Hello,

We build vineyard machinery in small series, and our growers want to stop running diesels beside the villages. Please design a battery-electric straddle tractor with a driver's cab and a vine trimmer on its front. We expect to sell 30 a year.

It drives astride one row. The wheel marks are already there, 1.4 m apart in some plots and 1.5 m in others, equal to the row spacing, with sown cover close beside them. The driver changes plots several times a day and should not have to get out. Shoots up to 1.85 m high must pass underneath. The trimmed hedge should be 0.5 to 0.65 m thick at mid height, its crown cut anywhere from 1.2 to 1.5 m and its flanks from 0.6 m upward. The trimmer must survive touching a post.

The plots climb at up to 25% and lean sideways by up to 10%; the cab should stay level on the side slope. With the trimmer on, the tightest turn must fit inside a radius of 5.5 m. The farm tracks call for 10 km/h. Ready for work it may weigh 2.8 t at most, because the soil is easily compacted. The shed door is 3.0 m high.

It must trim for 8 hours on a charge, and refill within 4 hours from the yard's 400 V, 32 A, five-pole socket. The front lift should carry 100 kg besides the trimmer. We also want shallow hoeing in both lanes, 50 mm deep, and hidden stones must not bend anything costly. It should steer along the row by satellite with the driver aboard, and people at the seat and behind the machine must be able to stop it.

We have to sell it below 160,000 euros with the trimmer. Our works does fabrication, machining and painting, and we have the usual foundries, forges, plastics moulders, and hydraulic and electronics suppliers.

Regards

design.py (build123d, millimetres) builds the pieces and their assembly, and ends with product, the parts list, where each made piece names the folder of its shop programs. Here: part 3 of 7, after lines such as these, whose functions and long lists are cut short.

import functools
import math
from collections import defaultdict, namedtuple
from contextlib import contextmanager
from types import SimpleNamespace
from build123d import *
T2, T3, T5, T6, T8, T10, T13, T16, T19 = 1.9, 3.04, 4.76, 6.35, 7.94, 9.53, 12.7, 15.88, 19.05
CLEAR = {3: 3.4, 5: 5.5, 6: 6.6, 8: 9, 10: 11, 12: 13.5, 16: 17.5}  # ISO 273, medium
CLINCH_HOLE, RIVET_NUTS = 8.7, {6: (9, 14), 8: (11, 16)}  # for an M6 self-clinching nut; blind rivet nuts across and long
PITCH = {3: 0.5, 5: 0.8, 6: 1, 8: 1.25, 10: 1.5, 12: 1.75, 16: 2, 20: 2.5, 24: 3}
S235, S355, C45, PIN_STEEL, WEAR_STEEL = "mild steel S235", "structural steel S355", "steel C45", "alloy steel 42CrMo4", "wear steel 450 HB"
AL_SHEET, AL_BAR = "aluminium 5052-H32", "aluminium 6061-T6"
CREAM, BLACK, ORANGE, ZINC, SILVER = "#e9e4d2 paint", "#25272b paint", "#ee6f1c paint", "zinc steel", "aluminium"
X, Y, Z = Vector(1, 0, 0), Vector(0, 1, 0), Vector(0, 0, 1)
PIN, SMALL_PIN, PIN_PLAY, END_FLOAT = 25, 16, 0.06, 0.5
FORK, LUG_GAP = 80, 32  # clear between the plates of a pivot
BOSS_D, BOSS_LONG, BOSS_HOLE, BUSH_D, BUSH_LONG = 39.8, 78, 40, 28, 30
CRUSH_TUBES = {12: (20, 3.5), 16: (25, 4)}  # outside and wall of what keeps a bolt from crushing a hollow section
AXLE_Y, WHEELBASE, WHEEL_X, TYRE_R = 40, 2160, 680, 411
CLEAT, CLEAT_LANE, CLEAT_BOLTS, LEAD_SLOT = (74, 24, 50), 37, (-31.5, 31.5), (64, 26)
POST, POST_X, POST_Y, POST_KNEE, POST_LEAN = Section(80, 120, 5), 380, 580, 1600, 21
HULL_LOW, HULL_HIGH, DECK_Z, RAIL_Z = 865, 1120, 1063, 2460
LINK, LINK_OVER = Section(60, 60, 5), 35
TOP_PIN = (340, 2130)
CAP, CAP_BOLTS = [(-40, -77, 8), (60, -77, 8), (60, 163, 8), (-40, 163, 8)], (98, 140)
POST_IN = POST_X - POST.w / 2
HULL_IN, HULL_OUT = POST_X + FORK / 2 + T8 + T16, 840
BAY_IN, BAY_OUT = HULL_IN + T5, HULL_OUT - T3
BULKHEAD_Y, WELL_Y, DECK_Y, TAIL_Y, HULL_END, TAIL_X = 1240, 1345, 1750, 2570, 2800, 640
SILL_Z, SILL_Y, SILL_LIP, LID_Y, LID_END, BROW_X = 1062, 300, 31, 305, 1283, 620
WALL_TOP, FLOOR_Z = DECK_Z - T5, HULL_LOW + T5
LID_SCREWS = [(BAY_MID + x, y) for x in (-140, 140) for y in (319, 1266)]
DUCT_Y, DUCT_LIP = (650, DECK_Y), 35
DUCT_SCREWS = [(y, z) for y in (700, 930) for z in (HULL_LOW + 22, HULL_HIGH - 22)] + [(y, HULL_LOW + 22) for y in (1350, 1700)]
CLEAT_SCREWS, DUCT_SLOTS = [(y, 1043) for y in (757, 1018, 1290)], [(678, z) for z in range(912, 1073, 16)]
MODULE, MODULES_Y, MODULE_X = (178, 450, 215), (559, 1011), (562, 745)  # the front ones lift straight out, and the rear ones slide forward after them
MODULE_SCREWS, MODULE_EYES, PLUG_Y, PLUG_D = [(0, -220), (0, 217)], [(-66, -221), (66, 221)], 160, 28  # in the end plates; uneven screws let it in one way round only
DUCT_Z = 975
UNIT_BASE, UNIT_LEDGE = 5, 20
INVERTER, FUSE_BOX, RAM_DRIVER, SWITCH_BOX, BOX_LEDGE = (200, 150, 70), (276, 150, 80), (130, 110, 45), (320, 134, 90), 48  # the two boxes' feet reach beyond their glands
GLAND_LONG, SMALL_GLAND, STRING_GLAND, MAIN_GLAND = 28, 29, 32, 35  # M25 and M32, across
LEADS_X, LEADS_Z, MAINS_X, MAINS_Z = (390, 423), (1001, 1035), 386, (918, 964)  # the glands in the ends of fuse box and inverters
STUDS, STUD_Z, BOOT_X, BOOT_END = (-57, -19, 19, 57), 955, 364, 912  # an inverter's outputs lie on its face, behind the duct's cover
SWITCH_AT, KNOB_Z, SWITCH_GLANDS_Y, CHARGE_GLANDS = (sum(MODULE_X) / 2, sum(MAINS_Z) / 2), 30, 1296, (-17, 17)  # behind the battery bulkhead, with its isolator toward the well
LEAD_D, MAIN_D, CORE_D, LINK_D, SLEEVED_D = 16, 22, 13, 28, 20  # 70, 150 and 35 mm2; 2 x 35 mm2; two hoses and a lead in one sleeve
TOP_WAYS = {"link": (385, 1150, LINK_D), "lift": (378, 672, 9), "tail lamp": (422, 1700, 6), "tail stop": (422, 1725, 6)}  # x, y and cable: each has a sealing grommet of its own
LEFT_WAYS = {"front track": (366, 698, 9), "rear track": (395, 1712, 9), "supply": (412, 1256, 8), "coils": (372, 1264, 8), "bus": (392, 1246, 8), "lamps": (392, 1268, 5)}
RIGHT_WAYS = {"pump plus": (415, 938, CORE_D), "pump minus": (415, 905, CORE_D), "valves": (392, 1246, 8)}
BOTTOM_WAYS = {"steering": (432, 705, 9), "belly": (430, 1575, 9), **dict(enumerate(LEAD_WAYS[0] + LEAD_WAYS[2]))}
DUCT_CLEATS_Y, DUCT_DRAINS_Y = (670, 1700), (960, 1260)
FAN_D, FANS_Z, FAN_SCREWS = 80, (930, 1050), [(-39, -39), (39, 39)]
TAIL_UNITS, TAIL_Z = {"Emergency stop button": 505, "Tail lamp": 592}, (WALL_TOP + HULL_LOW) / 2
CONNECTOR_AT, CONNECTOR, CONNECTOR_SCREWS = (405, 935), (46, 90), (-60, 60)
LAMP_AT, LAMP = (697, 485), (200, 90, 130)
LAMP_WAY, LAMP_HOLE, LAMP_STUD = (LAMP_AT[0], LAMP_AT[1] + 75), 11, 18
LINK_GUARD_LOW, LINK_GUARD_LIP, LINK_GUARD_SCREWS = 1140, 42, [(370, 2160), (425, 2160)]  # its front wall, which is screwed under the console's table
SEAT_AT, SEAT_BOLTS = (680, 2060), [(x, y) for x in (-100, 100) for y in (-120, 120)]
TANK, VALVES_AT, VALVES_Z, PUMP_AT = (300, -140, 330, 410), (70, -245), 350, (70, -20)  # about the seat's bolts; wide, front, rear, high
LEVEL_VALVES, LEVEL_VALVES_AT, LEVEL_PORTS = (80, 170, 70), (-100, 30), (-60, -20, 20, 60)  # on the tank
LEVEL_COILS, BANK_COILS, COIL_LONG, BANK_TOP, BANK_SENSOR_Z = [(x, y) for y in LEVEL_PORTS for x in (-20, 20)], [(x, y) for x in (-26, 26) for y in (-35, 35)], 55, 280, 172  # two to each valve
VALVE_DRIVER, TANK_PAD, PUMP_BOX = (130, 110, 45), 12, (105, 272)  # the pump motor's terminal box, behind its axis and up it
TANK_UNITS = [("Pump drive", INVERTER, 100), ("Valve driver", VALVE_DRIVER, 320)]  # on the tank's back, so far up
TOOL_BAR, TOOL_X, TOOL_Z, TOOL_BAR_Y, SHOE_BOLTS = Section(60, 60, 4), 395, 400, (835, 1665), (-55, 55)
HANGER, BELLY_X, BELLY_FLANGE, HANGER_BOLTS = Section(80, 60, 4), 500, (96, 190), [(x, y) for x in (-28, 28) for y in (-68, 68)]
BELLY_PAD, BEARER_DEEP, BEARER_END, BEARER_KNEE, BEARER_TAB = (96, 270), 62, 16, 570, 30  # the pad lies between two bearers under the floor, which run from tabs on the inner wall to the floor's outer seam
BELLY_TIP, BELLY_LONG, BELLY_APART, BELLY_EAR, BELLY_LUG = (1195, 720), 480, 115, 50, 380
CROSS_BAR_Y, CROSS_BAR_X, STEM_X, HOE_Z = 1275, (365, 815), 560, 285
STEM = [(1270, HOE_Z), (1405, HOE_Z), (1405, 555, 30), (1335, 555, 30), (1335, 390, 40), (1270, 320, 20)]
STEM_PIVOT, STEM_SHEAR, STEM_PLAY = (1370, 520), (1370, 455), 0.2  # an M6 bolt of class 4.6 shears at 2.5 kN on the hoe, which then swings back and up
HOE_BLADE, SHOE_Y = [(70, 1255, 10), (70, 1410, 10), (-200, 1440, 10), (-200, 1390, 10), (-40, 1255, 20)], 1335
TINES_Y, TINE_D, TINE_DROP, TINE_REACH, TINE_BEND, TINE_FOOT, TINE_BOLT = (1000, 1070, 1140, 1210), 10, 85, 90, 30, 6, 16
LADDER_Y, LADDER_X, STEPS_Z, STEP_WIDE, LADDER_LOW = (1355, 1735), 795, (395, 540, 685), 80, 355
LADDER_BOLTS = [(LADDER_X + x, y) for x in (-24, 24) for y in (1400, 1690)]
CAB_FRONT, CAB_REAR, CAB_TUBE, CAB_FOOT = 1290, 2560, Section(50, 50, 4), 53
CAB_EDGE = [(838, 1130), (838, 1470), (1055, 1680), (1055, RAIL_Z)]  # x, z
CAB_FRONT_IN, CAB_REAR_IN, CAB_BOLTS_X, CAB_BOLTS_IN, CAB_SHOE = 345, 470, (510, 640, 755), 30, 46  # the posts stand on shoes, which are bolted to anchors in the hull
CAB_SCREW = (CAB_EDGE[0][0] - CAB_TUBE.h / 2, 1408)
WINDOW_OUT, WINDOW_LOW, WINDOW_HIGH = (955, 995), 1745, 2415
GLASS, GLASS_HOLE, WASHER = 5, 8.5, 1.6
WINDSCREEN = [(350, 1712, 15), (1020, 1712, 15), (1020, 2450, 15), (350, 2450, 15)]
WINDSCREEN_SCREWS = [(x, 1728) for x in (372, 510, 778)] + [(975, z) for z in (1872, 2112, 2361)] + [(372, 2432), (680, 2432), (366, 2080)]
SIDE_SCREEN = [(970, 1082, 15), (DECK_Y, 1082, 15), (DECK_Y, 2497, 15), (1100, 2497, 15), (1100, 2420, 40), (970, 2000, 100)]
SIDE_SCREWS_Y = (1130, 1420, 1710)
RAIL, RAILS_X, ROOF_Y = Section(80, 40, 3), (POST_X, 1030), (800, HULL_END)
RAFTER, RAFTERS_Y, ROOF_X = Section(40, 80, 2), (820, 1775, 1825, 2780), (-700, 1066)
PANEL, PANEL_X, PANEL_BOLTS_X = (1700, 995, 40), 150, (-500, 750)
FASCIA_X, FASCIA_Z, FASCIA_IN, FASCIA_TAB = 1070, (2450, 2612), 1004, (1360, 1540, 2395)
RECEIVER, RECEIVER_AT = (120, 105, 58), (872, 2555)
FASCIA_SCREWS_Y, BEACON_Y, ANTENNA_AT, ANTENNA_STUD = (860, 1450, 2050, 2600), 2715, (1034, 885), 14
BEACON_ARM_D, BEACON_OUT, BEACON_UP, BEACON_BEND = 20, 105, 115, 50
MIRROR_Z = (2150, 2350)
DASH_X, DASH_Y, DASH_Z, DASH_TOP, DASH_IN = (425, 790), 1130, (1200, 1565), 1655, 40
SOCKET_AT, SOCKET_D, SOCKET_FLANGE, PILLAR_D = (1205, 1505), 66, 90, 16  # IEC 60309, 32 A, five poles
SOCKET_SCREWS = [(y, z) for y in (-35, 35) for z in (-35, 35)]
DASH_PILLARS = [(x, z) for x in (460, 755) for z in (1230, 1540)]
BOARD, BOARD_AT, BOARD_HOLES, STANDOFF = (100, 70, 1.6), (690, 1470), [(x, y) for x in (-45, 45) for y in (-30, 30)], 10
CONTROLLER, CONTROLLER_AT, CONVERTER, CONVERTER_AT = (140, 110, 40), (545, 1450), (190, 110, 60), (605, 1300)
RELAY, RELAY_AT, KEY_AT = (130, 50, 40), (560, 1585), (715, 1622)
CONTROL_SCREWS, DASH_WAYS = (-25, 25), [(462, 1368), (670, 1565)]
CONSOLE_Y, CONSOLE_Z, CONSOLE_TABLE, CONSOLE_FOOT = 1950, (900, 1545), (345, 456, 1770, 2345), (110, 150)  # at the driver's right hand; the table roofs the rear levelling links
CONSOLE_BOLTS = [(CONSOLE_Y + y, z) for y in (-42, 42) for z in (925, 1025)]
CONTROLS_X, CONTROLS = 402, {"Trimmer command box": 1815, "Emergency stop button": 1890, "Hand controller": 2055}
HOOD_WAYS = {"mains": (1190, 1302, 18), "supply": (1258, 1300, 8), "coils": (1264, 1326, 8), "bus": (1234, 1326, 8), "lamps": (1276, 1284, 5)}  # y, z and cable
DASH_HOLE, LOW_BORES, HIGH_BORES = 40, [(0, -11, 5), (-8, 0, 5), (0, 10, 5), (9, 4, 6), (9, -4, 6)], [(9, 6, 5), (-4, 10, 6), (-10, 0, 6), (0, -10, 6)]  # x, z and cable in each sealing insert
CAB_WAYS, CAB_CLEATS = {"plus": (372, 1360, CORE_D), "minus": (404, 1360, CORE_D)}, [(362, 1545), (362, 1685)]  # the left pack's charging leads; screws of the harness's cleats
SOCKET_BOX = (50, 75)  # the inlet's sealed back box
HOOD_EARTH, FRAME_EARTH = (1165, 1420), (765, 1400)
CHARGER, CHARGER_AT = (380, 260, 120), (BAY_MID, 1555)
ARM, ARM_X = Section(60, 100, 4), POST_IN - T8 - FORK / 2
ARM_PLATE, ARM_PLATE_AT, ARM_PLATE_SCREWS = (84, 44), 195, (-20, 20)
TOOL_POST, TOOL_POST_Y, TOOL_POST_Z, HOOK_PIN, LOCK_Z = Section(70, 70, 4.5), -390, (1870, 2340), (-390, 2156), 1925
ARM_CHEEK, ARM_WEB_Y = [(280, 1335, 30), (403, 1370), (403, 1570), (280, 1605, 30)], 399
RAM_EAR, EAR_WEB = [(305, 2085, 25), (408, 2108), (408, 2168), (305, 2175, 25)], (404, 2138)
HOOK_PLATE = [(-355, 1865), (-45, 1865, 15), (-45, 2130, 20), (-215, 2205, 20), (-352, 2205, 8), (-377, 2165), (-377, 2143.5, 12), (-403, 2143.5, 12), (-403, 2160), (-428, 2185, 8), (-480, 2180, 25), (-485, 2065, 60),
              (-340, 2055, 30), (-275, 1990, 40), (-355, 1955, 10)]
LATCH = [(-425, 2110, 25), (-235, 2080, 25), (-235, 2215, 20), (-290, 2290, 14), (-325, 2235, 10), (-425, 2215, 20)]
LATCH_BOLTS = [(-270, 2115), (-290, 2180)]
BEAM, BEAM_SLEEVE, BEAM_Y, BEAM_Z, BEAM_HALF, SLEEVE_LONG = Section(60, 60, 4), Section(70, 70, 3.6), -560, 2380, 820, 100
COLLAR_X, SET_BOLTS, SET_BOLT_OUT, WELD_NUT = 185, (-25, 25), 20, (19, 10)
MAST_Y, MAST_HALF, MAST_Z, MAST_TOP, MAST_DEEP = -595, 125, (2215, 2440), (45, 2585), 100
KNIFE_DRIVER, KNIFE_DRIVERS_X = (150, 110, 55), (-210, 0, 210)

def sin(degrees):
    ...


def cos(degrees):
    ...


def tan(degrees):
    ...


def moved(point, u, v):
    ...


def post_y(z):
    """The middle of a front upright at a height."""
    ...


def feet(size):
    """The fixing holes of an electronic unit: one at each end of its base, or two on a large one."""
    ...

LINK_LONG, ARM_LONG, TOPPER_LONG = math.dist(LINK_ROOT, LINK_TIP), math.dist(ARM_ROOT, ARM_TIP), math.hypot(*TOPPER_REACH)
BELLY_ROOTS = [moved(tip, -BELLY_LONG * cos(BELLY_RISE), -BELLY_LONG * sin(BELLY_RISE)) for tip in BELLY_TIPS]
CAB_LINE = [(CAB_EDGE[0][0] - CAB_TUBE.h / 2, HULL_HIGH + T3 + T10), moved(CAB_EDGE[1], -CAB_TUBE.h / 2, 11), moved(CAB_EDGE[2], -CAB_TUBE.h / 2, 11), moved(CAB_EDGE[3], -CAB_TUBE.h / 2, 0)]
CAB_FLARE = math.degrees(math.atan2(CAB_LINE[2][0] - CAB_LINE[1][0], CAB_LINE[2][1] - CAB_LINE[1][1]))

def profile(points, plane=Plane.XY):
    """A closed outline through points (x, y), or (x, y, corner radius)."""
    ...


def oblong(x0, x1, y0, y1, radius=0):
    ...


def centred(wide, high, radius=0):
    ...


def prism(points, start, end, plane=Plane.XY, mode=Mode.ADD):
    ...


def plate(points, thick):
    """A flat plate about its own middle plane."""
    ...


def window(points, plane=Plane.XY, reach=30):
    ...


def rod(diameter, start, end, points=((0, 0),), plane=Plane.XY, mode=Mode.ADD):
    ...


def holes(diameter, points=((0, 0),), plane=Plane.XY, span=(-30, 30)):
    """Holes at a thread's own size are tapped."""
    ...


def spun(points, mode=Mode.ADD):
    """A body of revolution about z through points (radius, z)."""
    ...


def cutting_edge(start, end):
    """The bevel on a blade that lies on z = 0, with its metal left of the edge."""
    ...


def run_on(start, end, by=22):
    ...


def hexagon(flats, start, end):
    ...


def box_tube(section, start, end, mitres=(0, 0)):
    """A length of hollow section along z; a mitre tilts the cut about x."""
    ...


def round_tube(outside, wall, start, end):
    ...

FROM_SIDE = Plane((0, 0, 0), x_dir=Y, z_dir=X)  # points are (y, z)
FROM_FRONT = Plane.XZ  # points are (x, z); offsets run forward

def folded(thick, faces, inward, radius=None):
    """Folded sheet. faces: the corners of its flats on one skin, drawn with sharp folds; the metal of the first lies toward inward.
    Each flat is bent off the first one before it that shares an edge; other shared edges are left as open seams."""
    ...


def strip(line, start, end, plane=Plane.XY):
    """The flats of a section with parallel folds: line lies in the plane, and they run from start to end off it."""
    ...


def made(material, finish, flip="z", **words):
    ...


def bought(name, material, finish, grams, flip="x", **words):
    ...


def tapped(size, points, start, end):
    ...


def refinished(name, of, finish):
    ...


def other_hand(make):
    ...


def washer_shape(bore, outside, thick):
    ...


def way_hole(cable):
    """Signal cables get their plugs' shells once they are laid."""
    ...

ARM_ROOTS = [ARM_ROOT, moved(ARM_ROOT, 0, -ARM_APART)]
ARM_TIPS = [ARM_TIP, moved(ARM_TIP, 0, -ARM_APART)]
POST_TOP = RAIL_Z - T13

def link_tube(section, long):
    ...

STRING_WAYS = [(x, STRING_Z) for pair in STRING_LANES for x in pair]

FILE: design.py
@made(S235, CREAM)
def make_hull_tail():
    half = (WALL_TOP - HULL_LOW) / 2
    with BuildPart() as tail:
        folded(T3, strip([(BAY_IN, HULL_END), (TAIL_X, HULL_END), (HULL_OUT - 0.6, TAIL_Y + 2)], -half, half), -Y)
        holes(CLEAR[6], [(x + step, 0) for x in TAIL_UNITS.values() for step in CONTROL_SCREWS], FROM_FRONT.offset(-HULL_END), (0, T3))
    return tail.part


DUCT_IN = POST_IN + T2
SIDE_SCREWS = [(y, z) for y in SIDE_SCREWS_Y for z in (HULL_HIGH - 22, RAIL_Z + RAIL.h / 2)]
CONNECTOR_HOLES = [moved(CONNECTOR_AT, 0, y) for y in CONNECTOR_SCREWS]


def rail_screws(edge):
    return [p for p in DUCT_SCREWS + SIDE_SCREWS if abs(p[1] - edge) < DUCT_LIP]


def duct_rail(edge, way):
    folded(T3, strip([(HULL_IN, edge), (DUCT_IN, edge), (DUCT_IN, edge + way * DUCT_LIP)], -DUCT_Y[1], -DUCT_Y[0], FROM_FRONT), Z * way)
    holes(CLINCH_HOLE, rail_screws(edge), FROM_SIDE.offset(DUCT_IN), (0, T3))


def duct_top(ways):
    with BuildPart() as rail:
        duct_rail(HULL_HIGH, -1)
        for x, y, d in {**TOP_WAYS, **ways}.values():
            holes(way_hole(d), [(x, y)], span=(HULL_HIGH - T3, HULL_HIGH))
    return rail.part


@made(S235, CREAM)
def make_left_duct_top():
    with BuildPart() as rail:
        add(duct_top(LEFT_WAYS))
        window([moved(p, *CONNECTOR_AT) + (3,) for p in centred(CONNECTOR[0] + 1, CONNECTOR[1] + 1)], Plane.XY.offset(HULL_HIGH), T3)
        holes(CLINCH_HOLE, CONNECTOR_HOLES, span=(HULL_HIGH - T3, HULL_HIGH))
    return rail.part


@made(S235, CREAM)
def make_right_duct_top():
    return other_hand(lambda: duct_top(RIGHT_WAYS))


@made(S235, CREAM)
def make_left_duct_bottom():
    with BuildPart() as rail:
        duct_rail(HULL_LOW, 1)
        for x, y, d in BOTTOM_WAYS.values():
            holes(way_hole(d), [(x, y)], span=(HULL_LOW, HULL_LOW + T3))
        holes(10, [(TOOL_X, y) for y in DUCT_DRAINS_Y], span=(HULL_LOW, HULL_LOW + T3))
        holes(CLEAR[5], [(TOOL_X + x, y) for x in CLEAT_BOLTS for y in DUCT_CLEATS_Y], span=(HULL_LOW, HULL_LOW + T3))
    return rail.part


@made(S235, CREAM)
def make_right_duct_bottom():
    return other_hand(make_left_duct_bottom)


FANS = [((DUCT_IN + HULL_IN) / 2, z) for z in FANS_Z]


@made(S235, CREAM)
def make_duct_end():
    with BuildPart() as end:
        plate(oblong(DUCT_IN, HULL_IN, HULL_LOW, HULL_HIGH), T3)
        holes(FAN_D - 4, FANS)
        holes(CLINCH_HOLE, [moved(p, *fan) for fan in FANS for p in FAN_SCREWS])
    return end.part


@made(S235, CREAM)
def make_duct_cover():
    with BuildPart() as cover:
        plate(oblong(*DUCT_Y, HULL_LOW + 2, HULL_HIGH - 2, 4), T2)
        holes(CLEAR[6], DUCT_SCREWS + SIDE_SCREWS[::2] + CLEAT_SCREWS)
        for at in DUCT_SLOTS:  # let the fans' air out
            window([moved(p, *at) + (4,) for p in centred(36, 10)])
    return cover.part


@made(S235, CREAM)
def make_battery_lid():
    with BuildPart() as lid:
        plate(oblong(HULL_IN + 2, HULL_OUT, LID_Y, LID_END, 4), T3)
        holes(CLEAR[6], LID_SCREWS)
        holes(CLEAR[10], [LAMP_AT])
        holes(LAMP_HOLE, [LAMP_WAY])
    return lid.part


# ================================================================ Belly tools and ladder
@made(S235, BLACK)
def make_hoe_shoe():
    with BuildPart() as flange:
        plate(centred(80, 145, 10), T8)
        holes(CLEAR[10], [(0, y) for y in SHOE_BOLTS])
    return flange.part


@made(S355, CREAM)
def make_belly_pad():
    with BuildPart() as pad:
        plate(centred(*BELLY_PAD, 8), T16)
        holes(12, HANGER_BOLTS)
    return pad.part


@made(S355, CREAM)
def make_belly_bearer():
    low = HULL_LOW - BEARER_DEEP
    with BuildPart() as bearer:
        plate([(BAY_IN, HULL_LOW), (BAY_IN, low), (BEARER_KNEE, low, 100), (BAY_OUT - 4, HULL_LOW - BEARER_END, 8), (BAY_OUT - 4, HULL_LOW)], T8)
    return bearer.part


@made(S355, BLACK)
def make_hanger_flange():
    with BuildPart() as flange:
        plate(centred(*BELLY_FLANGE, 8), T16)
        holes(CLEAR[12], HANGER_BOLTS)
    return flange.part


@made(S355, BLACK, "x")
def make_belly_hanger():
    with BuildPart() as hanger:
        box_tube(HANGER, BELLY_ROOTS[1][1] - 30, HULL_LOW - 2 * T16)
    return hanger.part


@made(S355, BLACK, "x")
def make_belly_post():
    with BuildPart() as post:
        box_tube(HANGER, TOOL_Z + 1.5 * TOOL_BAR.h, BELLY_TIP[1] + 30)
    return post.part


@made(S355, BLACK)
def make_belly_ear():
    with BuildPart() as ear:
        back = -BELLY_EAR - HANGER.h / 2
        plate([(back, -BELLY_APART - 26, 6), (28, -BELLY_APART - 26, 24), (28, 26, 24), (back, 26, 6)], T8)
        holes(PIN, [(0, 0), (0, -BELLY_APART)])
    return ear.part


@made(S355, BLACK, "x")
def make_belly_link():
    with BuildPart() as link:
        link_tube(TOOL_BAR, BELLY_LONG)
    return link.part


@made(S235, BLACK, "y")
def make_belly_bar():
    with BuildPart() as bar:
        box_tube(TOOL_BAR, *TOOL_BAR_Y)
        holes(CLEAR[8], [(TINE_BOLT, y) for y in TINES_Y], FROM_FRONT, (-TOOL_BAR.h, TOOL_BAR.h))
    return bar.part


@made(S235, BLACK, "x")
def make_belly_cross_bar():
    with BuildPart() as bar:
        box_tube(TOOL_BAR, *CROSS_BAR_X)
    return bar.part


def stem_holes():
    holes(16.5, [STEM_PIVOT])
    holes(6.2, [STEM_SHEAR])


@made(S355, BLACK)
def make_hoe_stem():
    with BuildPart() as stem:
        plate(STEM, T13)
        stem_holes()
    return stem.part


@made(S355, BLACK)
def make_stem_cheek():
    bar, low, (y, z) = CROSS_BAR_Y + TOOL_BAR.w / 2, TOOL_Z + TOOL_BAR.h / 2, STEM_PIVOT
    with BuildPart() as cheek:
        plate([(bar, low), (y + 30, low, 12), (y + 30, z + 30, 25), (y - 28, z + 30, 20), (bar, low + TOOL_BAR.h)], T8)
        stem_holes()
    return cheek.part


HOE_EDGE = run_on(*HOE_BLADE[3:], 30)


@made(WEAR_STEEL, "#5b6066 paint", "x")
def make_left_hoe_blade():
    with BuildPart() as blade:
        prism(HOE_BLADE, 0, T5)
        holes(CLEAR[10], [(x, SHOE_Y) for x in SHOE_BOLTS])
        cutting_edge(*HOE_EDGE)
    return blade.part


@made(WEAR_STEEL, "#5b6066 paint", "x")
def make_right_hoe_blade():
    return other_hand(make_left_hoe_blade)


@bought("spring tine of 10 wire, with two coils and a foot for an M8 bolt", "spring steel", BLACK, 330, "y")
def make_weeding_tine():
    with BuildPart() as tine:
        with BuildLine(Plane.XZ) as line:
            FilletPolyline((0, 0), (0, -TINE_DROP), (TINE_REACH * sin(60), -TINE_DROP - TINE_REACH * cos(60)), radius=TINE_BEND)
        with BuildSketch():
            Circle(TINE_D / 2)
        sweep(path=line.line)
        prism(centred(48, 24, 6), -TINE_FOOT, 0)
        rod(48, -TINE_D, TINE_D, [(-22, -38)], FROM_FRONT)  # the coils, as one ring
        holes(28, [(-22, -38)], FROM_FRONT)
        holes(CLEAR[8], [(TINE_BOLT, 0)], span=(-TINE_FOOT, 0))
    return tine.part


@made(S235, BLACK)
def make_ladder_head():
    with BuildPart() as head:
        plate(oblong(LADDER_X - STEP_WIDE / 2, LADDER_X + STEP_WIDE / 2, LADDER_Y[0] - 12, LADDER_Y[1] + 12, 5), T8)
        holes(CLEAR[10], LADDER_BOLTS)
    return head.part


@made(S235, BLACK)
def make_ladder_stile():
    with BuildPart() as stile:
        plate([(-STEP_WIDE / 2, HULL_LOW - T8), (-STEP_WIDE / 2, LADDER_LOW, 12), (STEP_WIDE / 2, LADDER_LOW, 12), (STEP_WIDE / 2, HULL_LOW - T8)], T6)
    return stile.part


@made(S235, BLACK, "x")
def make_ladder_step():
    half, long = STEP_WIDE / 2 - 3, (LADDER_Y[1] - LADDER_Y[0] - T6) / 2
    with BuildPart() as step:
        folded(T3, strip([(-half, -30), (-half, 0), (half, 0), (half, -30)], -long, long, FROM_FRONT), X)
        holes(20, [(0, y) for y in range(-135, 136, 45)], span=(-T3, 0))
    return step.part


# ================================================================ Cab and canopy
def cab_frame(inner, foot_z, y, way):
    """A bulkhead with its foot folded toward the seat."""
    edge = [(CAB_EDGE[0][0], foot_z), *CAB_EDGE[1:], *inner, (inner[-1][0], foot_z)]
    folded(T3, [[(x, y, z) for x, z in edge], [(x, v, foot_z) for x, v in oblong(CAB_REAR_IN, CAB_EDGE[0][0], y, y + way * CAB_FOOT)]], Y * way)
    holes(CLEAR[12], [(x, y + way * CAB_BOLTS_IN) for x in CAB_BOLTS_X], span=(foot_z, foot_z + T3))
    window(oblong(inner[-1][0] + 38, WINDOW_OUT[way < 0], WINDOW_LOW, WINDOW_HIGH, 25), FROM_FRONT.offset(-y), T3)


DASH_UNITS = [("Vehicle controller", CONTROLLER, CONTROLLER_AT), ("Converter", CONVERTER, CONVERTER_AT), ("Safety relay", RELAY, RELAY_AT)]
FRONT_NUTS = WINDSCREEN_SCREWS + [moved(p, *at) for _, size, at in DASH_UNITS for p in feet(size)]


@made(S235, BLACK)
def make_cab_front():
    face = FROM_FRONT.offset(-CAB_FRONT)
    with BuildPart() as front:
        cab_frame([(CAB_FRONT_IN, RAIL_Z)], HULL_HIGH, CAB_FRONT, 1)
        holes(CLINCH_HOLE, FRONT_NUTS, face, (-T3, 0))
        holes(CLEAR[6], [FRAME_EARTH, CAB_SCREW, *CAB_CLEATS, *DASH_PILLARS, *[moved(KEY_AT, x, 0) for x in CONTROL_SCREWS]], face, (-T3, 0))
        holes(4.2, [moved(p, *BOARD_AT) for p in BOARD_HOLES], face, (-T3, 0))  # standoffs
        holes(DASH_HOLE, DASH_WAYS, face, (-T3, 0))
        holes(way_hole(CORE_D), [way[:2] for way in CAB_WAYS.values()], face, (-T3, 0))
    return front.part


@made(S235, BLACK)
def make_cab_back():
    with BuildPart() as back:
        cab_frame([(CAB_FRONT_IN, RAIL_Z), (CAB_FRONT_IN, RAIL_Z - 40), (CAB_REAR_IN, RAIL_Z - 100)], DECK_Z, CAB_REAR, -1)
    return back.part


@made(S355, BLACK)
def make_cab_foot():
    with BuildPart() as foot:
        box_tube(CAB_TUBE, 0, math.dist(*CAB_LINE[:2]), (0, CAB_FLARE / 2))
        holes(6, [(0, CAB_SCREW[1] - CAB_LINE[0][1])], FROM_SIDE, (-CAB_TUBE.w, 0))
    return foot.part


@made(S355, BLACK)
def make_rear_cab_foot():
    with BuildPart() as foot:
        box_tube(CAB_TUBE, DECK_Z - HULL_HIGH, math.dist(*CAB_LINE[:2]), (0, CAB_FLARE / 2))
    return foot.part


@made(S355, BLACK)
def make_cab_shoe():
    with BuildPart() as shoe:
        plate(oblong(CAB_REAR_IN, CAB_EDGE[0][0], -CAB_SHOE / 2, CAB_SHOE / 2, 3), T10)
        holes(CLEAR[12], [(x, 0) for x in CAB_BOLTS_X])
    return shoe.part


@made(S355, CREAM)
def make_cab_anchor():
    with BuildPart() as anchor:
        plate(oblong(CAB_REAR_IN + 2, BAY_OUT, -CAB_SHOE / 2, CAB_SHOE / 2), T16)
        holes(12, [(x, 0) for x in CAB_BOLTS_X])
    return anchor.part


@made(S235, BLACK)
def make_console_foot():
    wide, high = CONSOLE_FOOT
    with BuildPart() as foot:
        plate(oblong(CONSOLE_Y - wide / 2, CONSOLE_Y + wide / 2, CONSOLE_Z[0], CONSOLE_Z[0] + high, 8), T6)
        holes(CLEAR[8], CONSOLE_BOLTS)
    return foot.part


@made(S355, BLACK)
def make_console_post():
    with BuildPart() as post:
        box_tube(CAB_TUBE, *CONSOLE_Z)
    return post.part


@made(S235, BLACK)
def make_console_table():
    with BuildPart() as table:
        plate(oblong(*CONSOLE_TABLE, 15), T5)
        holes(CLEAR[6], [(CONTROLS_X + x, y) for y in CONTROLS.values() for x in CONTROL_SCREWS] + LINK_GUARD_SCREWS)
        holes(20, [(CONTROLS_X, y) for y in CONTROLS.values()])  # for the controls' glands
    return table.part


@made(S355, BLACK)
def make_cab_brace():
    with BuildPart() as brace:
        box_tube(CAB_TUBE, 0, math.dist(*CAB_LINE[1:3]), (-CAB_FLARE / 2, -CAB_FLARE / 2))
    return brace.part


@made(S355, BLACK)
def make_cab_post():
    with BuildPart() as post:
        box_tube(CAB_TUBE, 0, math.dist(*CAB_LINE[2:]), (CAB_FLARE / 2, 0))
        holes(RIVET_NUTS[6][0], [(0, z - CAB_LINE[2][1]) for z in MIRROR_Z], FROM_FRONT, (0, CAB_TUBE.h))
    return post.part


ROOF_BOLTS_Y = [post_y(POST_TOP) + y for y in CAP_BOLTS] + [POST_Y + WHEELBASE - y for y in CAP_BOLTS]
BEACON_SCREWS_Y = (BEACON_Y - 32, BEACON_Y + 32)


@made(S235, BLACK)
def make_inner_roof_rail():
    with BuildPart() as rail:
        box_tube(RAIL, *ROOF_Y)
        holes(CLEAR[12], [(0, y) for y in ROOF_BOLTS_Y], FROM_FRONT, (-RAIL.h, 0))
        holes(20, [(0, y) for y in ROOF_BOLTS_Y], FROM_FRONT, (0, RAIL.h))  # let the screws' heads through
        holes(RIVET_NUTS[6][0], [(0, y) for y in SIDE_SCREWS_Y], FROM_SIDE, (-RAIL.w, 0))
    return rail.part


@made(S235, BLACK)
def make_outer_roof_rail():
    with BuildPart() as rail:
        box_tube(RAIL, *ROOF_Y)
        holes(RIVET_NUTS[6][0], [(0, y) for y in FASCIA_SCREWS_Y + BEACON_SCREWS_Y], FROM_SIDE, (0, RAIL.w))
    return rail.part

@made(S235, "#3a3e46 paint")
def make_rafter():
    with BuildPart() as rafter:
        box_tube(RAFTER, *ROOF_X)
        holes(10, [(0, x) for x in PANEL_BOLTS_X], FROM_FRONT, (-RAFTER.h, 0))  # ISO 273, coarse
        holes(16, [(0, x) for x in PANEL_BOLTS_X], FROM_FRONT, (0, RAFTER.h))  # let the screws' heads through
    return rafter.part


@made(AL_SHEET, BLACK)
def make_canopy_fascia():
    with BuildPart() as fascia:
        (front, rear), (low, high), (start, end, drop) = ROOF_Y, FASCIA_Z, FASCIA_TAB
        side = [(front, low), (start - 20, low), (start, drop), (end, drop), (end + 10, low), (rear, low), (rear, high), (front, high)]
        folded(T2, [[(FASCIA_X, y, z) for y, z in side], [(x, y, high) for x, y in oblong(FASCIA_IN, FASCIA_X, front, rear)]], X, T3)
        holes(CLEAR[6], [moved(RECEIVER_AT, y, 0) for y in CONTROL_SCREWS], FROM_SIDE.offset(FASCIA_X), (0, T2))
        holes(CLEAR[6], [(y, RAIL_Z + RAIL.h / 2) for y in FASCIA_SCREWS_Y + BEACON_SCREWS_Y], FROM_SIDE.offset(FASCIA_X), (0, T2))
        holes(CLEAR[8], [ANTENNA_AT], span=(FASCIA_Z[1], FASCIA_Z[1] + T2))
    return fascia.part


@made("PC", "#4a5058 clear")
def make_windscreen():
    with BuildPart() as glass:
        plate(WINDSCREEN, GLASS)
        holes(GLASS_HOLE, WINDSCREEN_SCREWS)
    return glass.part


@made("PC", "#4a5058 clear")
def make_side_screen():
    with BuildPart() as glass:
        plate(SIDE_SCREEN, GLASS)
        holes(GLASS_HOLE, SIDE_SCREWS)
    return glass.part


@bought("large washer ISO 7093-1 M6", "stainless steel 304", "steel", 3)
def make_screen_washer():
    with BuildPart() as washer:
        round_tube(18, 5.8, 0, WASHER)
    return washer.part


@made(AL_SHEET, "#353a42 paint")
def make_dash_hood():
    (x0, x1), (z0, z1), y, back = DASH_X, DASH_Z, DASH_Y, CAB_FRONT - 2
    front = [(x, y, z) for x, z in oblong(x0, x1, z0, z1)]
    top = [(x0, y, z1), (x1, y, z1), (x1 - DASH_IN, back, DASH_TOP), (x0 + DASH_IN, back, DASH_TOP)]
    sides = [[(x, y, z0), (x, back, z0), (x, back, z1 + 25), (x, y, z1)] for x in DASH_X]
    corners = [[(x, y, z1), (x + step, back, DASH_TOP), (x, back, z1 + 25)] for x, step in ((x0, DASH_IN), (x1, -DASH_IN))]
    with BuildPart() as hood:  # its four seams are TIG welded shut and dressed
        folded(T3, [front, top, *sides, [(x, v, z0) for x, v in oblong(x0, x1, y, back)], *corners], Y)
        holes(CLEAR[6], DASH_PILLARS, FROM_FRONT.offset(-y), (-T3, 0))
        holes(SOCKET_D + 1, [SOCKET_AT], FROM_SIDE.offset(x1), (-T3, 0))
        for v, z, d in HOOD_WAYS.values():
            holes(way_hole(d), [(v, z)], FROM_SIDE.offset(x0), (0, T3))
        holes(CLEAR[6], [HOOD_EARTH, *[moved(p, *SOCKET_AT) for p in SOCKET_SCREWS]], FROM_SIDE.offset(x1), (-T3, 0))
    return hood.part


@bought("self-adhesive EPDM sponge strip 10 x 3", "foam", "black rubber", 12)
def make_hood_gasket():
    (x0, x1), (z0, z1) = DASH_X, DASH_Z
    with BuildPart() as gasket:  # the hood's edge squeezes it by a third
        rim = profile([(x0, z0), (x1, z0), (x1, z1 + 25), (x1 - DASH_IN, DASH_TOP), (x0 + DASH_IN, DASH_TOP), (x0, z1 + 25)])
        with BuildSketch():
            add(offset(rim, 3, kind=Kind.INTERSECTION, mode=Mode.PRIVATE))
            add(offset(rim, -7, kind=Kind.INTERSECTION, mode=Mode.PRIVATE), mode=Mode.SUBTRACT)
        extrude(amount=3)
    return gasket.part


@bought("serrated washer DIN 6798 A 6.4", "spring steel", ZINC, 0.4)
def make_earth_washer():
    return washer_shape(6.4, 11, 0.7)


PILLAR_LONG = CAB_FRONT - DASH_Y - T3


@made(AL_BAR, SILVER)
def make_dash_pillar():
    r, point = PILLAR_D / 2, 2.5 / tan(59)
    with BuildPart() as pillar:
        spun([(3, 0), (r - 0.5, 0), (r, 0.5), (r, PILLAR_LONG - 0.5), (r - 0.5, PILLAR_LONG), (3, PILLAR_LONG), (3, PILLAR_LONG - 12), (2.5, PILLAR_LONG - 12), (2.5, PILLAR_LONG - 16),
              (0, PILLAR_LONG - 16 - point), (0, 16 + point), (2.5, 16), (2.5, 12), (3, 12)])
    return pillar.part


@made(S235, ZINC)
def make_beacon_foot():
    with BuildPart() as foot:
        plate(centred(90, 44, 6), T5)
        holes(CLEAR[6], [(y - BEACON_Y, 0) for y in BEACON_SCREWS_Y])
    return foot.part


@made(S235, ZINC)
def make_beacon_arm():
    with BuildPart() as arm:
        with BuildLine(Plane.XZ) as line:
            FilletPolyline((0, 0), (BEACON_OUT, 0), (BEACON_OUT, BEACON_UP), radius=BEACON_BEND)
        with BuildSketch(Plane.YZ):
            Circle(BEACON_ARM_D / 2)
            Circle(BEACON_ARM_D / 2 - 2, mode=Mode.SUBTRACT)
        sweep(path=line.line)
    return arm.part


# ================================================================ Bought equipment
def electronic_unit(size, fins=0, ledge=UNIT_LEDGE):
    """A potted unit on a base plate with fixing holes at both ends."""
    wide, high, deep = size
    with BuildPart() as unit:
        prism(centred(wide, high, 6), 0, UNIT_BASE)
        prism(centred(wide - 2 * ledge, high, 6), UNIT_BASE, deep)
        for k in range(fins):
            y = (k + 1) * high / (fins + 1) - high / 2
            prism(oblong(-wide / 2, wide / 2, y - 4, y + 4), deep - 10, deep, mode=Mode.SUBTRACT)
        holes(CLEAR[6], feet(size), span=(0, UNIT_BASE))
    return unit.part


@bought("LiFePO4 battery module 25.6 V 230 Ah, 8 prismatic cells in a closed case, IP67, with sealed plugs, lifting eyes, protection and thermistors", AL_SHEET, "#2f5fa8 paint", 39000, "x",
        threads=tapped(6, MODULE_SCREWS, 0, 14))
def make_battery_module():
    wide, long, high = MODULE
    with BuildPart() as module:
        prism(centred(wide, long, 4), 0, high)
        rod(PLUG_D, high, high + 22, [(0, k * PLUG_Y) for k in (-1, 1)])
        for x, y in MODULE_EYES:
            prism(oblong(x - 16, x + 16, high - 10, high + 26, 10), -y - 3, -y + 3, FROM_FRONT)
            holes(16, [(x, high + 12)], FROM_FRONT, (-y - 3, -y + 3))
        holes(6, MODULE_SCREWS, span=(0, 14))
    return module.part


def end_glands(across, face, places):
    """Cable glands in both ends of a unit in the duct, so that it fits either way round; the spare ones are plugged. places: (x, z) in the duct."""
    for way in (-1, 1):
        rod(across, way * (face - 10), way * (face + GLAND_LONG), [(DUCT_Z - z, HULL_IN - x) for x, z in places], FROM_SIDE)


def motor_drive():
    """Its supply comes in through glands in one end; three phase studs and a sensor socket lie on its face, under boots."""
    deep, out = INVERTER[2], HULL_IN - BOOT_X
    with BuildPart() as drive:
        add(electronic_unit(INVERTER, 6))
        end_glands(SMALL_GLAND, INVERTER[0] / 2 - UNIT_LEDGE, [(LEADS_X[0], z) for z in LEADS_Z])
        rod(24, deep - 12, out + 14, [(x, DUCT_Z - STUD_Z) for x in STUDS])
        rod(18, STUD_Z - DUCT_Z, BOOT_END - DUCT_Z, [(x, out) for x in STUDS], FROM_FRONT)
    return drive.part


@bought("traction inverter 48 V, 350 A a phase and 200 A from the battery, IP65, with CAN, quick-stop input and brake output", "aluminium A380", SILVER, 3200)
def make_inverter():
    return motor_drive()


@bought("variable-speed pump drive 48 V, 150 A from the battery, IP65, with CAN and quick-stop input", "aluminium A380", SILVER, 2800)
def make_pump_drive():
    return motor_drive()


@bought("valve driver 12 V, IP67, with CAN, twelve proportional outputs of 2 A, six sensor inputs and quick-stop input", "aluminium A380", BLACK, 700)
def make_valve_driver():
    return electronic_unit(VALVE_DRIVER, 4)


@bought("battery switch box 48 V 600 A, IP65: two string fuses 250 A, isolator, two contactors in series with feedback contacts, precharge resistor, current sensor, battery management, "
        "and ahead of the contactors a charging input with its own contactor and fuse 200 A, and a tap with its fuse 15 A", "PA6-GF30 V0", "grey plastic", 5400)
def make_switch_box():
    (wide, high, deep), out = SWITCH_BOX, SWITCH_GLANDS_Y - BULKHEAD_Y - T3
    with BuildPart() as box:
        add(electronic_unit(SWITCH_BOX, ledge=BOX_LEDGE))
        rod(44, deep, deep + 8, [(0, KNOB_Z)])  # the isolator's knob
        prism([moved(p, 0, KNOB_Z) + (4,) for p in centred(44, 12)], deep, deep + 28)
        rod(STRING_GLAND, -high / 2 - GLAND_LONG, 0, [(x - SWITCH_AT[0], out) for x, _ in STRING_WAYS], FROM_FRONT)
        rod(SMALL_GLAND, -high / 2 - GLAND_LONG, 0, [(x, out) for x in CHARGE_GLANDS], FROM_FRONT)
        rod(MAIN_GLAND, BOX_LEDGE - wide / 2 - GLAND_LONG, wide / 2 - BOX_LEDGE + GLAND_LONG, [(z - SWITCH_AT[1], out) for z in MAINS_Z], FROM_SIDE)
    return box.part


@bought("fuse box 58 V, IP65, with busbars and signal terminals: fuses 2 x 250 A, 2 x 160 A and 63 A", "PA6-GF30 V0", "grey plastic", 2400)
def make_fuse_box():
    face = FUSE_BOX[0] / 2 - BOX_LEDGE
    with BuildPart() as box:
        add(electronic_unit(FUSE_BOX, ledge=BOX_LEDGE))
        end_glands(SMALL_GLAND, face, [(x, z) for x in LEADS_X for z in LEADS_Z])
        end_glands(MAIN_GLAND, face, [(MAINS_X, z) for z in MAINS_Z])
    return box.part


@bought("filter fan 80 x 38, 48 V 12 W, 100 m3/h, IP68, with finger guard", "PBT-GF30", "black plastic", 260)
def make_duct_fan():
    with BuildPart() as fan:  # its blades and filter are left out
        prism(centred(96, 96, 8), 0, UNIT_BASE)
        rod(FAN_D + 4, 0, 38)
        holes(FAN_D - 4, span=(0, 36))
        for y in range(-28, 29, 8):
            prism([moved(p, 0, y) for p in centred(2 * math.sqrt(36 ** 2 - (abs(y) + 3) ** 2), 6)], 36, 38, mode=Mode.SUBTRACT)
        rod(34, 4, 36)
        holes(CLEAR[6], FAN_SCREWS)
    return fan.part


@bought("battery connector DIN 43589, 320 A, with pilot contacts: socket and plug with its cable clamp", "PA6", "black plastic", 1100)
def make_trimmer_connector():
    wide, long = CONNECTOR
    with BuildPart() as connector:
        prism(centred(wide, long, 4), -35, 95)
        prism(centred(wide + 6, 2 * CONNECTOR_SCREWS[1] + 20, 8), 0, UNIT_BASE)
        holes(CLEAR[6], [(0, y) for y in CONNECTOR_SCREWS])
    return connector.part


@bought("six-axis actuator driver 48 V, 6 x 20 A with electronic fuses, 50 A in all, IP65, with CAN and two fan outputs", "aluminium A380", BLACK, 900, "y")
def make_ram_driver():
    return electronic_unit(RAM_DRIVER, 4)


@bought("vehicle controller 12 V, IP67, with CAN, inclinometer, and outputs for brake lamps and left and right indicators", "aluminium A380", SILVER, 700)
def make_vehicle_controller():
    return electronic_unit(CONTROLLER)


@bought("safety relay 12 V, IP67: two channels with cross-fault detection, an enable input, a charging interlock input, contactor feedback, one contact that opens at once and two after 1.5 s", "PA6-GF30 V0", "#e2b81c plastic", 300)
def make_safety_relay():
    return electronic_unit(RELAY)


@bought("converter 48 V to 12 V 400 W, IP67, with key input and solar charge regulator", "aluminium A380", SILVER, 1600)
def make_converter():
    return electronic_unit(CONVERTER, 5)


@bought("three-phase charger 400 V 16 kW with two separate outputs of 58 V 140 A, IP67, with CAN, 12 V wake-up output, fan and fuses", "aluminium A380", BLACK, 18000)
def make_charger():
    return electronic_unit(CHARGER, 10)


@bought("brushless motor driver 48 V 40 A, 80 A for 2 s, IP65, with fuse 60 A, Hall inputs, quick-stop braking and a fused actuator output 10 A", "aluminium A380", SILVER, 900)
def make_knife_driver():
    return electronic_unit(KNIFE_DRIVER, 4)


@made("FR4", "green")
def make_stop_board():
    with BuildPart() as board:
        prism(centred(*BOARD[:2]), 0, BOARD[2])
        holes(3.2, BOARD_HOLES)
    return board.part


@bought("STANDOFF M3x10", S235, ZINC, 0.5)
def make_board_standoff():
    with BuildPart() as standoff:
        round_tube(4.2, 0.6, 0, STANDOFF)
    return standoff.part


CONTROL_THREADS = tapped(6, [(x, 0) for x in CONTROL_SCREWS], 0, 12)


def switch_case(wide, high, deep):
    prism(centred(wide, high, 10), 0, deep)
    holes(6, [(x, 0) for x in CONTROL_SCREWS], span=(0, 12))


@bought("hand controller 12 V, IP65: joystick, display and mode switches, CAN", "PA6-GF30", "black plastic", 1400, threads=CONTROL_THREADS)
def make_hand_controller():
    with BuildPart() as console:
        switch_case(110, 140, 45)
        rod(16, 45, 80, [(0, 25)])
        rod(42, 75, 175, [(0, 25)])
        prism([(-68, 45), (-25, 45), (-58, 100), (-68, 100)], -50, 50, FROM_SIDE)  # display
    return console.part


@bought("key switch 12 V, IP65, in its box", "PC", "black plastic", 160, threads=CONTROL_THREADS)
def make_key_switch():
    with BuildPart() as switch:
        switch_case(74, 50, 45)
        rod(22, 45, 52)
        prism(centred(3, 22), 52, 78)
    return switch.part


@bought("LED tail, brake and indicator lamp 12 V 3 W", "PC", "#b3202c plastic", 180, threads=CONTROL_THREADS)
def make_tail_lamp():
    with BuildPart() as lamp:
        switch_case(84, 130, 32)
    return lamp.part


@bought("satellite receiver 12 V, IP67, with CAN", "ASA", "black plastic", 500, threads=CONTROL_THREADS)
def make_satellite_receiver():
    with BuildPart() as receiver:
        switch_case(*RECEIVER)
    return receiver.part


@bought("emergency stop button, two opening contacts 24 V 6 A, in its box, IP65", "PC", "#d21f1f plastic", 220, threads=CONTROL_THREADS)
def make_emergency_stop_button():
    with BuildPart() as button:
        switch_case(74, 68, 55)
        spun([(0, 55), (11, 55), (11, 70), (20, 70), (20, 82, 6), (0, 82)])
    return button.part


@bought("trimmer command box 12 V with three switches", "PC", "grey plastic", 400, threads=CONTROL_THREADS)
def make_trimmer_command_box():
    with BuildPart() as box:
        switch_case(96, 70, 50)
        rod(18, 50, 62, [(x, 0) for x in (-28, 0, 28)])
    return box.part


@bought("charging inlet IEC 60309, 400 V 32 A, five poles, IP67, with cap, flange gasket, plug-present switch and sealed back box with glands", "PA6", "#c9ccd0 plastic", 500)
def make_charging_inlet():
    with BuildPart() as inlet:
        prism(centred(SOCKET_FLANGE, SOCKET_FLANGE, 10), 0, 4)
        spun([(0, -25), (SOCKET_D / 2, -25), (SOCKET_D / 2, 4), (39, 4), (39, 28, 6), (0, 28)])
        rod(SOCKET_BOX[0], -SOCKET_BOX[1], 0)
        rod(STRING_GLAND, -SOCKET_BOX[1] - GLAND_LONG, 0)
        holes(CLEAR[6], SOCKET_SCREWS, span=(0, 4))
    return inlet.part


SEAT_UNIT = "suspension seat with armrests, lap belt and seat switch"


@bought(SEAT_UNIT, "rubber EPDM", "#2e3135 rubber", 14000, threads=tapped(8, SEAT_BOLTS, 0, 16))
def make_seat_suspension():
    with BuildPart() as bellows:  # its steel base and scissors are drawn as one with the bellows
        loft([profile(centred(270 + 24 * (k % 2), 330 + 24 * (k % 2), 30), Plane.XY.offset(24 * k)) for k in range(11)], ruled=True)
        holes(8, SEAT_BOLTS, span=(0, 16))
    return bellows.part


@bought(SEAT_UNIT, "foam", "black plastic", 12000)
def make_seat():
    with BuildPart() as seat:
        prism([(-250, 240, 20), (250, 240, 20), (345, 820, 40), (255, 835, 40), (150, 350, 50), (-270, 375, 50)], -215, 215, FROM_SIDE)
        fillet([e for f in seat.faces().filter_by(Axis.X) for e in f.edges()], 18)
        for x in (-215, 160):
            prism([(-110, 520, 18), (230, 500, 10), (230, 560, 10), (-110, 565, 18)], x, x + 55, FROM_SIDE)
    return seat.part


PUMP_UNIT = "hydraulic power unit with a brushless motor 48 V 5 kW, up to 25 L/min at 10 MPa, with tank, filter, relief valve, pressure sensor, and banks of proportional valves 12 V with couplers"
TANK_BACK = TANK[2] + TANK_PAD
TANK_FEET = [(x, z) for _, size, z in TANK_UNITS for x, _ in feet(size)]
TANK_THREADS = [{"male": False, "d": 6, "pitch": PITCH[6], "from": [x, TANK_BACK, z], "to": [x, TANK_BACK - 10, z]} for x, z in TANK_FEET]


@bought(PUMP_UNIT, S235, CREAM, 34000, "x", threads=tapped(8, SEAT_BOLTS, 0, 16) + TANK_THREADS)
def make_oil_tank():
    wide, front, rear, high = TANK
    with BuildPart() as tank:
        prism(oblong(-wide / 2, wide / 2, front, rear, 20), 0, high)
        prism(oblong(3 - wide / 2, wide / 2 - 3, front + 3, rear - 3, 17), 20, high - 3, mode=Mode.SUBTRACT)
        rod(70, high, high + 45, [(0, rear - 70)])  # filler
        for _, size, z in TANK_UNITS:  # pads
            prism([moved(p, 0, z) for p in centred(*size[:2])], -TANK_BACK, -rear, FROM_FRONT)
        holes(6, TANK_FEET, FROM_FRONT, (-TANK_BACK, 10 - TANK_BACK))
        holes(8, SEAT_BOLTS, span=(0, 16))
    return tank.part


@bought(PUMP_UNIT, "aluminium A380", "#b8303a paint", 19000)
def make_pump_motor():
    with BuildPart() as motor:
        spun([(0, 0), (75, 0), (75, 25), (50, 40), (50, 190), (66, 200), (66, 430, 15), (0, 430)])
        prism(oblong(-40, 40, 40, PUMP_BOX[0], 6), PUMP_BOX[1] - 35, PUMP_BOX[1] + 35)  # terminal box
    return motor.part


@bought(PUMP_UNIT, S235, BLACK, 2500)
def make_valve_stand():
    with BuildPart() as stand:
        prism(centred(50, 50, 6), 0, VALVES_Z)
        prism(oblong(-25, 25, 0, TANK[1] - VALVES_AT[1]), 0, 40)
    return stand.part


@bought(PUMP_UNIT, "cast iron", ZINC, 9000)
def make_valve_bank():
    with BuildPart() as valves:
        prism(centred(70, 70, 5), 0, 70)
        prism(centred(110, 130, 5), 70, 190)
        rod(44, 190, BANK_TOP, BANK_COILS)
        rod(22, -100, 0, [(0, BANK_SENSOR_Z)], FROM_FRONT)  # pressure sensor
        rod(26, -80, 80, [(y, z) for y in (-35, 35) for z in (100, 160)], FROM_SIDE)  # ports
    return valves.part


@bought(PUMP_UNIT, AL_BAR, SILVER, 4500)
def make_levelling_valves():
    with BuildPart() as valves:  # one section for each levelling cylinder
        prism(centred(*LEVEL_VALVES[:2], 4), 0, LEVEL_VALVES[2])
        rod(36, LEVEL_VALVES[2], LEVEL_VALVES[2] + COIL_LONG, LEVEL_COILS)
    return valves.part


LAMP_UNIT = "LED headlamp with indicator 12 V 12 W"


@bought(LAMP_UNIT, "PA6", "black plastic", 600, threads=[{"male": True, "d": 10, "pitch": PITCH[10], "from": [0, 0, 0], "to": [0, 0, -LAMP_STUD]}])
def make_lamp_housing():
    wide, deep, high = LAMP
    with BuildPart() as housing:
        rod(32, 0, 24)
        prism(oblong(-wide / 2, wide / 2, 20, 20 + high, 16), -deep / 2, deep / 2 - 8, FROM_FRONT)
        fillet(housing.faces().sort_by(Axis.Y)[-1].edges(), 12)
        rod(10, -LAMP_STUD, 0)
    return housing.part


@bought(LAMP_UNIT, "glass", "#dfe3ea chrome", 200)
def make_headlamp_lens():
    wide, deep, high = LAMP
    with BuildPart() as lens:
        prism(oblong(-60, 60, 28, 12 + high, 12), deep / 2 - 8, deep / 2, FROM_FRONT)
        rod(3, 36, 4 + high, [(x, -deep / 2) for x in range(-48, 49, 16)], mode=Mode.SUBTRACT)  # flutes
    return lens.part


@bought(LAMP_UNIT, "PC", "#f07a14 plastic", 60)
def make_indicator_lens():
    wide, deep, high = LAMP
    with BuildPart() as lens:
        prism(oblong(-28, 28, 25, 15 + high, 12), deep / 2 - 8, deep / 2 + 4, FROM_FRONT)
    return lens.part


@bought("LED beacon 12 V 10 W on a 20 pole clamp", "PA6", "black plastic", 350)
def make_beacon_base():
    with BuildPart() as base:
        spun([(BEACON_ARM_D / 2, -35), (20, -35), (20, 20), (32, 40), (66, 62), (66, 75), (0, 75), (0, 0), (BEACON_ARM_D / 2, 0)])
    return base.part


@bought("LED beacon 12 V 10 W on a 20 pole clamp", "PC", "#f2641e plastic", 150)
def make_beacon_lens():
    with BuildPart() as lens:
        spun([(0, 75), (68, 75), (66, 128, 14), (0, 128)])
    return lens.part


@bought("satellite antenna, 5 V, with M8 stud", "ASA", "dark grey plastic", 150, threads=[{"male": True, "d": 8, "pitch": PITCH[8], "from": [0, 0, 0], "to": [0, 0, -ANTENNA_STUD]}])
def make_antenna():
    with BuildPart() as antenna:
        spun([(0, 0), (28, 0), (26, 32, 18), (0, 32)])
        rod(8, -ANTENNA_STUD, 0)
    return antenna.part


@bought("folding double mirror on its arm", "PP", "#30343a plastic", 1800)
def make_mirror():
    with BuildPart() as glass:
        prism(oblong(-20, 20, MIRROR_Z[0] - 25, MIRROR_Z[1] + 25, 8), 0, 6, FROM_SIDE)
        prism(oblong(0, 24, -70, -10, 5), 2190, 2310)
        prism([(-30, 2445, 12), (-30, 2215, 8), (60, 2215, 8), (55, 2330, 60), (5, 2445, 12)], 50, 150, FROM_FRONT)
        prism([(-30, 2208, 8), (-30, 2075, 8), (105, 2075, 10), (62, 2150, 60), (58, 2208, 8)], 50, 150, FROM_FRONT)
        holes(CLEAR[6], [(0, z) for z in MIRROR_Z], FROM_SIDE, (0, 6))
    return glass.part


PANEL_HOLES = [(x - PANEL_X, k * (PANEL[1] - RAFTER.w) / 2) for x in PANEL_BOLTS_X for k in (-1, 1)]


@bought("solar panel 340 W in a black frame", AL_BAR, "#2c3140 paint", 18000, threads=tapped(8, PANEL_HOLES, 0, 14))
def make_solar_panel():
    wide, long, high = PANEL
    with BuildPart() as panel:
        prism(centred(wide, long), 0, high)
        prism(centred(wide - 2 * RAFTER.w, long - 2 * RAFTER.w), 0, high - 7, mode=Mode.SUBTRACT)
        with Locations((0, 0, high)), GridLocations(166, 160, 10, 6):
            Box(160, 154, 2, mode=Mode.SUBTRACT)  # cells
        holes(8, PANEL_HOLES, span=(0, 14))
    return panel.part


# ================================================================ Front lift
@made(S355, BLACK, "y")
def make_lower_lift_arm():
    with BuildPart() as arm:
        link_tube(ARM, ARM_LONG)
        holes(RIVET_NUTS[6][0], [(y, ARM_PLATE_AT) for y in ARM_PLATE_SCREWS], FROM_SIDE, (0, ARM.w))
    return arm.part


@made(AL_SHEET, SILVER)
def make_arm_plate():
    with BuildPart() as tag:
        plate(centred(*ARM_PLATE, 3), T2)
        holes(CLEAR[6], [(x, 0) for x in ARM_PLATE_SCREWS])
    return tag.part


@made(S355, BLACK, "x")
def make_upper_lift_arm():
    with BuildPart() as arm:
        link_tube(LINK, ARM_LONG)
    return arm.part


@made(S355, ORANGE)
def make_hook_plate():
    with BuildPart() as hook:
        plate(HOOK_PLATE, T8)
        holes(PIN, ARM_TIPS)
        holes(CLEAR[12], LATCH_BOLTS)
    return hook.part


@made(S355, ORANGE)
def make_hook_keeper():
    with BuildPart() as keeper:
        plate(LATCH, T8)
        holes(PIN + 0.4, [HOOK_PIN])
        holes(CLEAR[12], LATCH_BOLTS)
        holes(22, [(-335, 2122), (-288, 2245)])
    return keeper.part


@made(S355, ORANGE)
def make_hook_heel():
    with BuildPart() as heel:
        plate(centred(FORK, 60), T19)
        holes(16)
    return heel.part


@made(S355, ORANGE)
def make_hook_web():
    with BuildPart() as web:
        plate(centred(FORK, 200), T8)
    return web.part


refinished("Arm web", "Hook web", CREAM)


@made(S355, CREAM)
def make_arm_cheek():
    with BuildPart() as cheek:
        plate(ARM_CHEEK, T8)
        holes(PIN, ARM_ROOTS)
    return cheek.part


@made(S355, CREAM)
def make_ram_ear():
    with BuildPart() as ear:
        plate(RAM_EAR, T8)
        holes(PIN, [TOP_PIN])
    return ear.part


@made(S355, CREAM)
def make_ram_ear_web():
    with BuildPart() as web:
        plate(centred(FORK, 60), T8)
    return web.part


@made(S235, ORANGE)
def make_hook_rib():
    with BuildPart() as rib:
        plate([(0, -350), (28, -330, 6), (28, -125, 6), (0, -125)], T6)
    return rib.part


@made(S355, BLACK, "x")
def make_tool_post():
    with BuildPart() as post:
        box_tube(TOOL_POST, *TOOL_POST_Z)
        holes(BOSS_HOLE, [(0, HOOK_PIN[1])], FROM_SIDE, (-TOOL_POST.w, TOOL_POST.w))
        holes(CRUSH_TUBES[16][0], [(0, LOCK_Z)], FROM_FRONT, (-TOOL_POST.h, TOOL_POST.h))
    return post.part


@made(S355, BLACK, "x")
def make_tool_post_arm():
    with BuildPart() as arm:
        box_tube(TOOL_POST, 0, TOOL_POST_Y - TOOL_POST.h / 2 - MAST_Y)
    return arm.part


@bought("adjustable clamping lever M16 x 90", "zinc", "#b3202c paint", 330, "y", threads=[{"male": True, "d": 16, "pitch": 2, "from": [0, 0, 0], "to": [0, 0, -90]}])
def make_clamping_lever():
    with BuildPart() as lever:
        rod(16, -90, 0)
        spun([(0, 0), (14, 0), (14, 30, 4), (0, 30)])
        rod(13, -125, 0, [(0, 21)], FROM_SIDE)
    return lever.part


# ================================================================ Cross beam, mast and control box
def clamp_sleeve(section, long, bolts):
    with BuildPart() as sleeve:
        box_tube(section, -long / 2, long / 2)
        holes(CLEAR[12], [(0, z) for z in bolts], FROM_FRONT, (-section.h, 0))
    return sleeve.part


@bought("hexagon weld nut DIN 929 M12", S235, ZINC, 14, threads=tapped(12, [(0, 0)], 0, WELD_NUT[1]))
def make_weld_nut():
    with BuildPart() as nut:  # without its pilot and pips
        hexagon(WELD_NUT[0], 0, WELD_NUT[1])
        holes(12)
    return nut.part


def tube_plug(section):
    w, h, wall = section
    inside = lambda play: centred(w - 2 * wall - play, h - 2 * wall - play, wall)
    with BuildPart() as plug:
        prism(centred(w, h, 2 * wall), 0, 5)
        prism(inside(3), -15, 0)
        for z in (-4, -9, -14):  # crush ribs
            prism(inside(0), z, z + 1)
        prism(inside(8), -15, 2, mode=Mode.SUBTRACT)
    return plug.part


@made(S355, "#c3c8e0 zinc steel")
def make_cross_beam():
    with BuildPart() as beam:
        box_tube(BEAM, -BEAM_HALF, BEAM_HALF)
    return beam.part
